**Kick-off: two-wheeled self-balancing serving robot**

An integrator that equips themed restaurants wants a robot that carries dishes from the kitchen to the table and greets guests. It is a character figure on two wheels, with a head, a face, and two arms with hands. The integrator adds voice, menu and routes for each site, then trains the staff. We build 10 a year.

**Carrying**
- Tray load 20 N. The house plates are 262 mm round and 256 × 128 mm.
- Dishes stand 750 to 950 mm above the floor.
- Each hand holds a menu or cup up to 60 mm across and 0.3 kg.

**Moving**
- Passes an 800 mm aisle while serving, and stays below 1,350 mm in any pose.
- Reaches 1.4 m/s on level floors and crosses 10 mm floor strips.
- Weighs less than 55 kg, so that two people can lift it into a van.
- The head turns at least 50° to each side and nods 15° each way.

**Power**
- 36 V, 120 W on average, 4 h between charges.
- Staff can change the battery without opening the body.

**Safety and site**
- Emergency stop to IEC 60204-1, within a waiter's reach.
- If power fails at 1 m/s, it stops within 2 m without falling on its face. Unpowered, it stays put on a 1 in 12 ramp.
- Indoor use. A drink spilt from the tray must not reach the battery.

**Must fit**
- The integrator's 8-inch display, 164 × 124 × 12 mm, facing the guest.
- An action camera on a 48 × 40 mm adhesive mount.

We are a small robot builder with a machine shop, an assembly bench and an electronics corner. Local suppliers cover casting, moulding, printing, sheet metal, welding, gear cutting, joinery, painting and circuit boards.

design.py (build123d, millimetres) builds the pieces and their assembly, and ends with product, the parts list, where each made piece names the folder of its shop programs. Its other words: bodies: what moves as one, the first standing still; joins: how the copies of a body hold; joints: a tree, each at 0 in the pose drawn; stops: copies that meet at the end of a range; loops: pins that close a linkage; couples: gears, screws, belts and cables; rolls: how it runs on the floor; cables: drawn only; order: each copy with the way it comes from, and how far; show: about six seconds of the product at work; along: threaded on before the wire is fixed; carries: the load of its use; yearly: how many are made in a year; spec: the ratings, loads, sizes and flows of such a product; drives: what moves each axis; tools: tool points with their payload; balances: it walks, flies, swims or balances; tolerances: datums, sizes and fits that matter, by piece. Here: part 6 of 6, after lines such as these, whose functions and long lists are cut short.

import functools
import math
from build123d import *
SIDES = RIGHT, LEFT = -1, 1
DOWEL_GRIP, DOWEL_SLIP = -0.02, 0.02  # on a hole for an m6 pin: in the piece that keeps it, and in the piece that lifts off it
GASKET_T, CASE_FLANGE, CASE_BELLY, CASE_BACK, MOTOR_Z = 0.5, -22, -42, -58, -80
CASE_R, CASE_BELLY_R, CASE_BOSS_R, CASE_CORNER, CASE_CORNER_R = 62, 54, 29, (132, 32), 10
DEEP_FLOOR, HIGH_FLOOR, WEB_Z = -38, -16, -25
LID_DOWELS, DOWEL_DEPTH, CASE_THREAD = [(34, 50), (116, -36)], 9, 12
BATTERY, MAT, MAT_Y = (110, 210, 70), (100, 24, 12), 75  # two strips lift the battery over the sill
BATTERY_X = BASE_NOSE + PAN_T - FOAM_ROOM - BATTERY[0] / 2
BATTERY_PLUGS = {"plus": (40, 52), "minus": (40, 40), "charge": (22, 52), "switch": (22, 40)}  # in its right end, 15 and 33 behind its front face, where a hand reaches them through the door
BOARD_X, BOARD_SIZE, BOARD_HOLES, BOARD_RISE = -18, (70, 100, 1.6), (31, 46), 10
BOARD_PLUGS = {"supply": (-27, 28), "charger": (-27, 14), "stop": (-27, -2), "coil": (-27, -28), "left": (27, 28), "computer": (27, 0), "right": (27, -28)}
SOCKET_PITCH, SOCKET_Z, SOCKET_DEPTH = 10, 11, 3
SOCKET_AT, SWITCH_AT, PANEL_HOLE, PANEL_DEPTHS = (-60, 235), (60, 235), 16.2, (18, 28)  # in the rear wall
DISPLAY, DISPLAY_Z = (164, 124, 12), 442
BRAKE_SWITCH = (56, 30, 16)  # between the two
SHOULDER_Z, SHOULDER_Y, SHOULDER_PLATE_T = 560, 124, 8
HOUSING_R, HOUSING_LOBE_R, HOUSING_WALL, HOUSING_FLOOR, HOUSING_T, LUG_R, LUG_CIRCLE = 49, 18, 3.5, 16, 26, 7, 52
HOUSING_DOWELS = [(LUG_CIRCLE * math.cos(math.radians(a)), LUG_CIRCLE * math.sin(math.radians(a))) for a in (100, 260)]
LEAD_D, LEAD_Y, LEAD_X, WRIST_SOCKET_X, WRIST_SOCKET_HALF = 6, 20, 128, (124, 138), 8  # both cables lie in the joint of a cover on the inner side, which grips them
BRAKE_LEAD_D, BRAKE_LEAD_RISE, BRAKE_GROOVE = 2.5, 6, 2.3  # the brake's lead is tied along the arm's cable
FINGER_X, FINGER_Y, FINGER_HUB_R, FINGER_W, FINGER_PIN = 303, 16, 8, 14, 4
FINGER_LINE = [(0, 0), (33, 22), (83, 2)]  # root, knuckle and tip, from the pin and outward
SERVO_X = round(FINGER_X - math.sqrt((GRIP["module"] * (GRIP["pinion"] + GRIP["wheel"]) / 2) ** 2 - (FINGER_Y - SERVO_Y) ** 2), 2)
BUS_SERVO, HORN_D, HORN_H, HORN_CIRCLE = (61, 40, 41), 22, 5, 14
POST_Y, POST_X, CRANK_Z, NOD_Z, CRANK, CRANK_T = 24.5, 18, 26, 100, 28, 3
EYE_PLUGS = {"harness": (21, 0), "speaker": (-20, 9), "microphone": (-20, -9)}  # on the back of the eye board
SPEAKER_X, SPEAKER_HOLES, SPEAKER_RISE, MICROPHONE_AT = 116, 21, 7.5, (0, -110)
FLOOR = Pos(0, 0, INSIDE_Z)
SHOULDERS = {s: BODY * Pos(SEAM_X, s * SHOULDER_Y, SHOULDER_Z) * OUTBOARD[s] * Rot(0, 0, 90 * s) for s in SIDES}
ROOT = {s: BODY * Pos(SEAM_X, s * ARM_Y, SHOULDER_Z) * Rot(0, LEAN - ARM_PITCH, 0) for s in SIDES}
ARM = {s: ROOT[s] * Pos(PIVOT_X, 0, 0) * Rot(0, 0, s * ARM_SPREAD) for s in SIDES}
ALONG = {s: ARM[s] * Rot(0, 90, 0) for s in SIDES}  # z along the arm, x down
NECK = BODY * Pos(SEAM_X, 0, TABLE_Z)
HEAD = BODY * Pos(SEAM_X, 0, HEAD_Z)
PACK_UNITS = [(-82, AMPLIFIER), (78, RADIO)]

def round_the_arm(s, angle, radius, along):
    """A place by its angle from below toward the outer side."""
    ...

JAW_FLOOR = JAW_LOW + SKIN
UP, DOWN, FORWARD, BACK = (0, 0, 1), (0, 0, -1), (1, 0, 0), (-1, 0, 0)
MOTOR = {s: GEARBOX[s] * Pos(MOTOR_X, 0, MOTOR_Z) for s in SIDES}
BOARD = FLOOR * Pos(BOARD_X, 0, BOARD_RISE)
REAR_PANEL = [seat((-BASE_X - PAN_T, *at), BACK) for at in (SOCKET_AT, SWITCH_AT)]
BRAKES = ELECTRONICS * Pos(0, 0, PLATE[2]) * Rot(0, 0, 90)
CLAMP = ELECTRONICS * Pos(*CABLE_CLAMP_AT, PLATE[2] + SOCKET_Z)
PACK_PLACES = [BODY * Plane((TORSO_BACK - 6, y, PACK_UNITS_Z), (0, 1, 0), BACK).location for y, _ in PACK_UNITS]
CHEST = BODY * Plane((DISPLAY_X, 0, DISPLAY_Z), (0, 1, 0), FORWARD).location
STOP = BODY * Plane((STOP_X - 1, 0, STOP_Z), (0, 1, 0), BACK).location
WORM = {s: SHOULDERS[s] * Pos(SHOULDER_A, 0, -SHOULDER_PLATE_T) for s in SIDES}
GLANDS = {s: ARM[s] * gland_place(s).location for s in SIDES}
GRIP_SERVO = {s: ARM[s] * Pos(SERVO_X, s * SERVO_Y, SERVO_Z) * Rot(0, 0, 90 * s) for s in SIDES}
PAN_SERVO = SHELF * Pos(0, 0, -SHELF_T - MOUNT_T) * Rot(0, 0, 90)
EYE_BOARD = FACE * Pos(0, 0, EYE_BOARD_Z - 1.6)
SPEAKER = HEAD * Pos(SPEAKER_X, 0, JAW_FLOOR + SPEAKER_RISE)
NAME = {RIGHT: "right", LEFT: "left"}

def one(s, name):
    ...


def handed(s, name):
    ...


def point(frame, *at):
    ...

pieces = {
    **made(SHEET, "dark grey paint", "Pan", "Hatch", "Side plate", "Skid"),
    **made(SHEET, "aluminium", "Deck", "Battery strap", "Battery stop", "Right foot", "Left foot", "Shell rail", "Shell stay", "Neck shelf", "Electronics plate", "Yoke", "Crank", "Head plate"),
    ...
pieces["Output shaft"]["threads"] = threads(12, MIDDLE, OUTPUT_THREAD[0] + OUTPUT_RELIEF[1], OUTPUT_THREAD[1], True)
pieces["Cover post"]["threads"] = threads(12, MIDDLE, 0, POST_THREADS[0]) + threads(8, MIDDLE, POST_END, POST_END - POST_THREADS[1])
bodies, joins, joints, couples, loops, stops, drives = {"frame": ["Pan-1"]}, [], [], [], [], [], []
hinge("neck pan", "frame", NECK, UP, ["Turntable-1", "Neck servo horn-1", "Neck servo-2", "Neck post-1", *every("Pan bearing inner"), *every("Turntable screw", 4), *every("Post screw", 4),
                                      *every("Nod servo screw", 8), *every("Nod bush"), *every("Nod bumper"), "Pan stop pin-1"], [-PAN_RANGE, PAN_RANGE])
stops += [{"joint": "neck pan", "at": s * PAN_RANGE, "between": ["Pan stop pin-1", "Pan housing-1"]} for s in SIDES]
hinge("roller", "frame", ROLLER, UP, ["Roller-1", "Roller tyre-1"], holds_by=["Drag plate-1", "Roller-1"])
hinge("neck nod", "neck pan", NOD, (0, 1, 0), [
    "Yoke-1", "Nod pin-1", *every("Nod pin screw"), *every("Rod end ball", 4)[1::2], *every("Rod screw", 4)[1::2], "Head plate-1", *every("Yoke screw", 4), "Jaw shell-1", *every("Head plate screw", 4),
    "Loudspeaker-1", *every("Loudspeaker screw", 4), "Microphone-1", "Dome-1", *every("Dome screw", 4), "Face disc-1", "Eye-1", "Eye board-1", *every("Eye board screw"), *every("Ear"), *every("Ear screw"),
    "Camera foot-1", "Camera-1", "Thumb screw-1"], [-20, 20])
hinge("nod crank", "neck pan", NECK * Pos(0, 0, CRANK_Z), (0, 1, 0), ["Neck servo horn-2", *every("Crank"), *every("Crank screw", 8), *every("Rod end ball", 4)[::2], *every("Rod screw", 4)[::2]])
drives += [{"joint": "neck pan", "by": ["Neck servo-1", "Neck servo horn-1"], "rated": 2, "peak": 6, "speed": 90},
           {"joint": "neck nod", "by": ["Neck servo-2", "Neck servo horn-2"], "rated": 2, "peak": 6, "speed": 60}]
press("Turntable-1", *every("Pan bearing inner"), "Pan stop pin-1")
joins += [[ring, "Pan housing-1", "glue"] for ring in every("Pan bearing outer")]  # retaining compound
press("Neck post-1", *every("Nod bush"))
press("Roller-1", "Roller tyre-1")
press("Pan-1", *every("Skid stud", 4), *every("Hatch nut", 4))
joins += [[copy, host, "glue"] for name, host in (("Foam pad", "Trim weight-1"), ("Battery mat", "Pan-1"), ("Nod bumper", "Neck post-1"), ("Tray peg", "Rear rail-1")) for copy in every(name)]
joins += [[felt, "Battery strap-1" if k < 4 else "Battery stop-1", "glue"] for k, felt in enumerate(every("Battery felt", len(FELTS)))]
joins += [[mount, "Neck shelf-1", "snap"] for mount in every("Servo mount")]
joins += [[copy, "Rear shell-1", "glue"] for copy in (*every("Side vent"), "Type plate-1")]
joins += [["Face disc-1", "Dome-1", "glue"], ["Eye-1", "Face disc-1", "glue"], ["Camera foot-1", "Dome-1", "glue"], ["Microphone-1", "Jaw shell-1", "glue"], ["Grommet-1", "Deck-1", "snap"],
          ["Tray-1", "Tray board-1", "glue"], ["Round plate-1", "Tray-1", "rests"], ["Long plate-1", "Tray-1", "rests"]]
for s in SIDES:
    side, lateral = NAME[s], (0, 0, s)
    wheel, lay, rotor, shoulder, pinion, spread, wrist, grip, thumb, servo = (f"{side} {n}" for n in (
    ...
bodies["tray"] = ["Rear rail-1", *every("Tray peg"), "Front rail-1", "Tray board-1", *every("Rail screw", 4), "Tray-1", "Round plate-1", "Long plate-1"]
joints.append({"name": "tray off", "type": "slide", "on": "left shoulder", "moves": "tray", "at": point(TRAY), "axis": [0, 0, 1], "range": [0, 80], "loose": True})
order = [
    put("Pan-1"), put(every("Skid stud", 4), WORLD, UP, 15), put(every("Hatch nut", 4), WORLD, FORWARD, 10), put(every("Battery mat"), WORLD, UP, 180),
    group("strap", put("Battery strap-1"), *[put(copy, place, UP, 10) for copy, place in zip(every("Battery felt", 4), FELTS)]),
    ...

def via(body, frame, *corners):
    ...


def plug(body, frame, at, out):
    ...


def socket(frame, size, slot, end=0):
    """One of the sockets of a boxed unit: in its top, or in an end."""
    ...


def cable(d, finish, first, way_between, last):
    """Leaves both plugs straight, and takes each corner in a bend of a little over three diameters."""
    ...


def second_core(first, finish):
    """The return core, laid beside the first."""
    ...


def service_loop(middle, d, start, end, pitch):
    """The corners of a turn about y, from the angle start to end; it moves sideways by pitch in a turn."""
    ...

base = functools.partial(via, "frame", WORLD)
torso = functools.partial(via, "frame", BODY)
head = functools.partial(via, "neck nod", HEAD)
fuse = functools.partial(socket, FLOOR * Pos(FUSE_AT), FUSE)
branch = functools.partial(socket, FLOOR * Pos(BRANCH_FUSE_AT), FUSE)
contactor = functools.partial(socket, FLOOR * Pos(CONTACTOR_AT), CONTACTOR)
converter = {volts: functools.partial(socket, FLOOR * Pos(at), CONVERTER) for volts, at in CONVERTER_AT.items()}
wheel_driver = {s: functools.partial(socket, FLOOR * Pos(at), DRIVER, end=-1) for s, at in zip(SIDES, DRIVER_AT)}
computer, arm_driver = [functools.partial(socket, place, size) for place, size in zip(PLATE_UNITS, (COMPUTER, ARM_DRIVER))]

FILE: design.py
brake_switch = functools.partial(socket, BRAKES, BRAKE_SWITCH)
amplifier, radio = [functools.partial(socket, place, size, end=-s) for s, place, (_, size) in zip(SIDES, PACK_PLACES, PACK_UNITS)]
board = {name: plug("frame", BOARD, (*at, BOARD_SIZE[2]), UP) for name, at in BOARD_PLUGS.items()}
eye_board = {name: plug("neck nod", EYE_BOARD, (*at, 0), DOWN) for name, at in EYE_PLUGS.items()}
battery = {name: plug("frame", FLOOR, (BATTERY_X + x, SOCKET_DEPTH - BATTERY[1] / 2, MAT[2] + z), (0, -1, 0)) for name, (x, z) in BATTERY_PLUGS.items()}
rear_panel = lambda k, x: plug("frame", REAR_PANEL[k], (x, 0, -PANEL_DEPTHS[k]), DOWN)
wheel_motor = lambda s, z: plug("frame", MOTOR[s], (-46, 0, z), BACK)
shoulder_motor = lambda s: plug("frame", WORM[s], (100, 0, -39), DOWN)
encoder = lambda s: plug("frame", SHOULDERS[s], (11, 0, -SHOULDER_PLATE_T - 17), DOWN)
wrist_motor = lambda s, z=0: plug(f"{NAME[s]} spread", ARM[s], (WRIST_SOCKET_X[0], -s * LEAD_Y, z), BACK)
pan_servo = lambda y: plug("frame", PAN_SERVO, (13 - BUS_SERVO[0], y, -30), BACK)

# Each cable is drawn as one sheath, whatever its cores, and without its latching plugs
# Rails. The 36 V 15 Ah battery feeds all through two fuse blocks behind the hatch. The main switch works the pack's own solid-state switch, and so takes the power off everything.
#   The pack's four plugs are in its right end, just behind the door: they are pulled, with the main switch off, before it is drawn out.
#   60 A fuse -> contactor -> branch block, on single cores of 10 mm2 (50 A at peak). The contactor's precharge relay fills the drivers' capacitors before its main contact closes.
#     25 A fuses -> each wheel driver (20 A at peak), on 2 x 2.5 mm2.
#     10 A fuse -> 24 V converter (6 A), on 2 x 1.5 mm2. 24 V, 8 A -> arm driver -> shoulder and wrist motors (6 A at peak), and by its 6 V regulator the grip servos (2 A each).
#       24 V from the arm driver's supply terminals -> brake switch -> each wrist brake (0.25 A), on 2 x 0.25 mm2.
#     7.5 A fuse -> neck converter (4 A), on 2 x 1.5 mm2. 12 V, 10 A -> the servo bus's supply input on the computer -> neck servos (4 A each at stall).
#   5 A fuse -> the 12 V and 5 V converters, on 2 x 0.75 mm2.
#     12 V, 5 A -> balance board and the coil (0.5 A), amplifier and eye board (1 A).
#     5 V, 10 A -> computer, display and radio (3 A).
#   Charging: 42 V 4 A charger -> pins 1 and 2 of the charge socket -> the pack's charge port, ahead of its switch. The port's diode keeps the pins dead, and its 5 A fuse guards the lead.
#     The charger's plug bridges pins 3 and 4, on a cable to the balance board, whose timer then keeps the contactor open: the robot can't stand up on its lead.
# Stop. A balancing robot must be braked by its motors, so this is a stop of category 1 (IEC 60204-1); a low battery starts the same stop.
#   The button has two contacts, each on cores and an input of its own. Either tells the balance board, which brakes to a standstill and sits the robot back on its rubber feet; these hold it when it is off.
#   3 s after the first contact opens, a timer on the board breaks the contactor's coil whatever the program does, and so cuts all ten drives; for the second, the controller breaks it by a switch of its own.
#   The board sends test pulses through the second contact and reads the contactor's mirror contact; it won't start if the two channels have disagreed, or with a welded contactor.
#   If the power goes while it moves, it falls onto the braked roller, which stops it and holds it.
# Motors and sensors.
#   Wheel motors: phases, and Hall sensors with the encoder, each on a cable to its wheel driver; the drivers hang on the balance board's CAN bus.
#   Tilt: the gyroscope and accelerometer on the balance board, which the computer commands by CAN.
#   Shoulder motors and shoulder encoders: each on a cable to the arm driver. The worms hold the shoulders, so they have no brake to wire.
#   Wrist motor with its encoder, and grip servo: one cable through the shoulder and the cable clamp to the arm driver; the servo's cores go on from the wrist motor's second socket.
#   Wrist brakes: each on a lead of its own to its output of the brake switch, which opens it only while the arm driver signals that the motor runs; on a fault of the driver it holds.
#     At each start, before the tray is laid on, a wrist finds its zero by running slowly onto its stop pin.
#   Neck servos: one bus from the computer, through the pan servo to the nod servo.
#   Eye lamps, loudspeaker and microphone: one cable from the amplifier to the eye board, and a lead from there to each. Service loops let the dome be lifted 120 to unplug them.
#   Stop button: a cable of four cores to the balance board, with a service loop for the back lid. The camera has its own cell.
cables = [
    cable(7, "red", battery["plus"], base((30, -129, 152), (-10, -105, 154), (-61, -60, 152)), fuse(2.5)),
    cable(7, "black", battery["minus"], base((30, -129, 140), (-8, -66, 151), (-41, -43, 159), (-58, -41, 158)), fuse(1.5)),
    cable(7, "red", fuse(-2.5), base((-122, -34, 176), (-122, -71, 205)), contactor(-2.5)),
    cable(7, "red", contactor(2.5), base((-70, -70, 215), (-70, 25, 200)), branch(2.5)),
    cable(7, "black", fuse(-1.5), base((-114, -25, 178), (-114, 25, 178)), branch(-1.5)),
    cable(7, "red", branch(1.5), base((-73, 24, 223), (-36, -79, 170), (-38, -134, 120)), wheel_driver[RIGHT](1.5)),
    cable(7, "red", branch(0.5), base((-84, 75, 174), (-45, 120, 138), (-25, 142, 105)), wheel_driver[LEFT](-1.5)),
    cable(6, "red", branch(-0.5), base((-104, 20, 205), (-106, -125, 200)), converter[24](-1)),
    cable(6, "red", branch(-2.5), base((-128, 56, 175), (-128, 0, 185)), converter["neck"](-2)),
    cable(3, "red", battery["switch"], base((30, -116, 140), (-2, -69, 159), (-35, -15, 185), (-82, 45, 224)), rear_panel(1, 0)),
    cable(4, "red", fuse(-0.5), base((-98, -20, 160), (-98, 78, 160)), converter[12](-2)),
    cable(4, "red", converter[12](-1), base((-109, 100, 150), (-109, 135, 150)), converter[5](-1)),
    cable(4, "red", battery["charge"], base((30, -119, 152), (-88, -70, 231)), rear_panel(0, 4)),
    cable(5, "orange", converter["neck"](1), base((-89, 15, 200), (-95, 6, 250), (-94, 6, 300)) + torso((-60, 45, 165), (-20, 100, 225)), computer(3, -1)),
    cable(3, "orange", converter[12](2), base((-75, 70, 142), (-50, 38, 135)), board["supply"]),
    cable(4, "orange", board["coil"], base((-50, -60, 179), (-72, -95, 205)), contactor(-0.5)),
    cable(7, "black", wheel_driver[RIGHT](0.5), base((-14, -146, 122), (-16, -86, 136), (-5, -60, 177), (12, -47, 209)), wheel_motor(RIGHT, -51)),
    cable(7, "black", wheel_driver[LEFT](-0.5), base((-14, 147, 122), (-29, 104, 140), (-3, 65, 195), (12, 54, 204)), wheel_motor(LEFT, -51)),
    cable(5, "grey", wheel_driver[RIGHT](-0.5), base((-35, -160, 125), (-25, -90, 135), (-10, -35, 190), (0, -32, 215)), wheel_motor(RIGHT, -65)),
    cable(5, "grey", wheel_driver[LEFT](0.5), base((-32, 160, 128), (-31, 88, 134), (-11, 35, 190), (0, 32, 215)), wheel_motor(LEFT, -65)),
    cable(3, "violet", wheel_driver[RIGHT](-1.5), base((10, -170, 125), (12, -100, 128), (10, -45, 128)), board["right"]),
    cable(3, "violet", wheel_driver[LEFT](1.5), base((10, 170, 125), (12, 100, 128), (10, 45, 128)), board["left"]),
    cable(5, "red", converter[24](1), base((-89, -135, 210), (-90, -12, 240), (-88, -7, 300)) + torso((-50, -40, 170), (-14, -80, 230)), arm_driver(-1, -1)),
    cable(5, "red", converter[5](1), base((-90, 132, 201), (-89, 15, 252), (-88, 0, 305)) + torso((-53, 34, 178), (-23, 78, 245)), computer(2, -1)),
    cable(4, "orange", converter[12](1), base((-89, 70, 180), (-84, 10, 235), (-83, 5, 300)) + torso((-45, 35, 170), (-14, 78, 230)), computer(1, -1)),
    cable(4, "violet", board["computer"], base((0, 0, 160), (-80, -3, 235), (-81, -3, 300)) + torso((-35, 25, 170), (-14, 66, 230)), computer(0, -1)),
    cable(4, "yellow", board["stop"], base((-55, 0, 151), (-92, -2, 226), (-96, -2, 297)) + torso((-75, 0, 163), *service_loop((-82, -10, 433), 48, 0, 405, 9)),
          plug("frame", STOP, (0, 0, -47), DOWN)),
    cable(5, "violet", computer(-2, -1), torso((-14, 45, 215), (-14, -45, 215)), arm_driver(2, -1)),
    cable(4, "grey", computer(-1, -1), torso((-43, 50, 261), (-81, 35, 300), (-99, 30, 311), (-125, 22, 323)), radio(0)),
    cable(5, "grey", computer(-3, 1), torso((-40, 39, 388), (-70, 11, 366), (-100, -4, 332), (-137, -10, 328)), amplifier(-1)),
    cable(5, "black", computer(2, 1), torso((-10, 90, 420), (10, 68, 455)), plug("frame", CHEST, (60, 10, -DISPLAY[2]), DOWN)),
    cable(4, "black", computer(-1, 1), torso((-16, 55, 408), (-32, -65, 517), (-40, -69, 533)), pan_servo(8)),
    cable(5, "black", arm_driver(2, 1), torso((6, -54, 452), (-30, -40, 464)), shoulder_motor(RIGHT)),
    cable(5, "black", arm_driver(3, 1), torso((-18, -24, 430), (-34, 23, 424)), shoulder_motor(LEFT)),
    cable(3, "grey", arm_driver(0, 1), torso((-27, -72, 461), (-40, -77, 537)), encoder(RIGHT)),
    cable(3, "grey", arm_driver(1, 1), torso((-38, -61, 448), (-33, 18, 509), (-37, 71, 540)), encoder(LEFT)),
    cable(LEAD_D, "black", arm_driver(-3, 1), via("frame", CLAMP, (10, 26, 0)) + torso((-14, -140, 418), (-21, -156, 461), (-29, -155, 548), (-13, -177, 561))
          + via("right shoulder", ROOT[RIGHT], (45, 42, 2))
          + via("right spread", ARM[RIGHT], (30, 36, -8), (70, 20, 0)),
          wrist_motor(RIGHT)),
    cable(LEAD_D, "black", arm_driver(-1, 1), via("frame", CLAMP, (-10, 26, 0)) + torso((-12, -40, 432), (-14, 60, 454), (-10, 132, 438), (-28, 154, 479), (-30, 158, 546), (-17, 180, 558))
          + via("left shoulder", ROOT[LEFT], (45, -42, 2))
          + via("left spread", ARM[LEFT], (30, -36, -8), (70, -20, 0)),
          wrist_motor(LEFT)),

    cable(3, "black", pan_servo(-8), torso((-26, -74, 553), (22, -64, 559), (-15, -11, 601))
          + via("neck pan", NECK, (27, -4, -10), (45, 0, 71)),
          plug("neck pan", NECK, (0, 0, CRANK_Z + BUS_SERVO[1] / 2), UP)),
    cable(5, "black", amplifier(1), torso((-132, 8, 319), (-95, 37, 357), (-78, 50, 396), (-85, 62, 560), (24, 64, 563), (19, 14, 591))
          + via("neck pan", NECK, (28, 2, -19), (31, 2, 29), (43, 4, 65))
          + head((64, 2, 15), *service_loop((100, -9, 54), 48, 270, 630, 9)),
          eye_board["harness"]),
    cable(2, "red", eye_board["speaker"], head(*service_loop((112, 14, 56), 48, 135, 540, 8)), plug("neck nod", SPEAKER, (0, 10, 26), UP)),
    cable(2, "grey", eye_board["microphone"], head(*service_loop((100, -36, 62), 36, 90, 450, -9), (20, -105, 30)), plug("neck nod", HEAD, (*MICROPHONE_AT, JAW_FLOOR + 6.7), UP)),
    cable(3, "yellow", board["charger"], base((-80, -29, 194), (-111, -58, 236)), rear_panel(0, -4)),
    cable(4, "red", arm_driver(3, -1), torso((-45, -38, 262), (-50, -10, 300)), brake_switch(-1)),
    cable(BRAKE_LEAD_D, "grey", brake_switch(0), torso((-39, -29, 362), (-19, -94, 402), (-19, -138, 424), (-27, -155, 457), (-30, -163, 553), (-20, -168, 563))
          + via("right shoulder", ROOT[RIGHT], (45, 42, 9))
          + via("right spread", ARM[RIGHT], (30, 36, -2), (70, 20, BRAKE_LEAD_RISE)),
          wrist_motor(RIGHT, BRAKE_LEAD_RISE)),
    cable(BRAKE_LEAD_D, "grey", brake_switch(1), torso((-29, 18, 406), (-26, 35, 419), (-16, 130, 445), (-30, 148, 479), (-36, 158, 542), (-28, 165, 556))
          + via("left shoulder", ROOT[LEFT], (45, -42, 9))
          + via("left spread", ARM[LEFT], (30, -36, -2), (70, -20, BRAKE_LEAD_RISE)),
          wrist_motor(LEFT, BRAKE_LEAD_RISE)),
]
cables += [second_core(first, "black") for first in cables if first["d"] < 2.5]  # loudspeaker and microphone; the thicker cables have several cores
HAND_LOOP = [(-5, 46, 125), (41, 43, 118), (114, 43, 117), (121, 41, 190)]  # angle from below, radius, place; 170 lie free beyond the eye, and the wrist's range takes 140 at most
for s in SIDES:  # the hand's cable; its spiral wrap is drawn as a plain sheath
    forearm, hand = f"{NAME[s]} spread", f"{NAME[s]} wrist"
    cables.append(cable(LEAD_D, "black", plug(forearm, ALONG[s], (WRIST_SOCKET_HALF, -s * LEAD_Y, LEAD_X), FORWARD),
                        via(forearm, ALONG[s], *[round_the_arm(s, *at) for at in HAND_LOOP[:-1]]) + via(hand, ALONG[s], round_the_arm(s, *HAND_LOOP[-1])) + via(hand, GLANDS[s], (0, 0, 46)),
                        plug(hand, GLANDS[s], (0, 0, -8), UP)))
    cables.append(cable(1, "red", plug(hand, GLANDS[s], (0, 0, -8), DOWN), via(hand, ARM[s], (SERVO_X - 11.6, s * 6, -57), (SERVO_X - 11.6, s * 27, -56.5)),
                        plug(hand, GRIP_SERVO[s], (9.5, 0, -22.5), FORWARD)))  # the servo's flat lead


def dowelled(face, seat_at, dowels, d, z):
    """Dowel holes are held in place to the main bearing seat, with which they are cut in one set-up."""
    return {"general": "ISO 2768-mK", "datums": [face, seat_at], "features": [{"at": [x, y, z], "d": d, "size": "H7", "position": 0.02} for x, y in dowels]}


tolerances = {
    "Gear case": dowelled([CASE_CORNER[0], 0, -GASKET_T], [0, 0, DEEP_FLOOR - 7], LID_DOWELS, 5 + DOWEL_GRIP, -5),
    "Gear lid": dowelled([CASE_CORNER[0], 0, 0], [0, 0, 7], LID_DOWELS, 5 + DOWEL_SLIP, 3),
    "Shoulder plate": dowelled([-HOUSING_R, 0, SHOULDER_PLATE_T / 2], [0, 0, 0], HOUSING_DOWELS, 4 + DOWEL_GRIP, 0),
    "Shoulder housing": dowelled([1 - HOUSING_R, 0, 0], [0, 0, HOUSING_FLOOR + 4], HOUSING_DOWELS, 4 + DOWEL_SLIP, 4),
}

product = {
    "name": "Two-wheeled self-balancing serving robot",
    "yearly": 10,
    "pieces": pieces, "bodies": bodies, "joins": joins, "joints": joints, "couples": couples, "loops": loops, "stops": stops, "drives": drives, "cables": cables, "order": order,
    "rolls": {"along": [1, 0, 0], "wheels": [[f"{NAME[s]} wheel", one(s, "Tyre")] for s in SIDES]},
    "balances": True,
    "tolerances": tolerances,
    "tools": [{"on": handed(s, "palm"), "at": point(ARM[s], FINGER_X + FINGER_LINE[1][0], 0, 0), "payload_kg": 1} for s in SIDES],
    "carries": [{"on": ["Tray-1"], "newtons": 20}],
    "spec": {"grams": 40000, "volts": 36, "watts": 120, "run_hours": 4},
    "show": [
        {"move": {"roll": 600, "neck pan": -35}, "seconds": 1.6},
        {"move": {"right shoulder": 7, "left shoulder": 7, "neck nod": -10, "neck pan": 0}, "seconds": 0.6},
        {"move": {"right shoulder": 0, "left shoulder": 0, "neck nod": 12}, "seconds": 0.6},
        {"move": {"tray off": 80, "neck nod": -12}, "seconds": 0.6},
        {"move": {"right shoulder": -38, "right wrist": 80, "left wrist": 80, "right gripper": 16, "left gripper": 16, "neck pan": 35, "neck nod": 0}, "seconds": 1.3},
        {"move": {"right shoulder": 0, "right wrist": 0, "left wrist": 0, "right gripper": 0, "left gripper": 0, "neck pan": 0}, "seconds": 1.2},
        {"move": {"tray off": 0}, "seconds": 0.5},
    ],
}
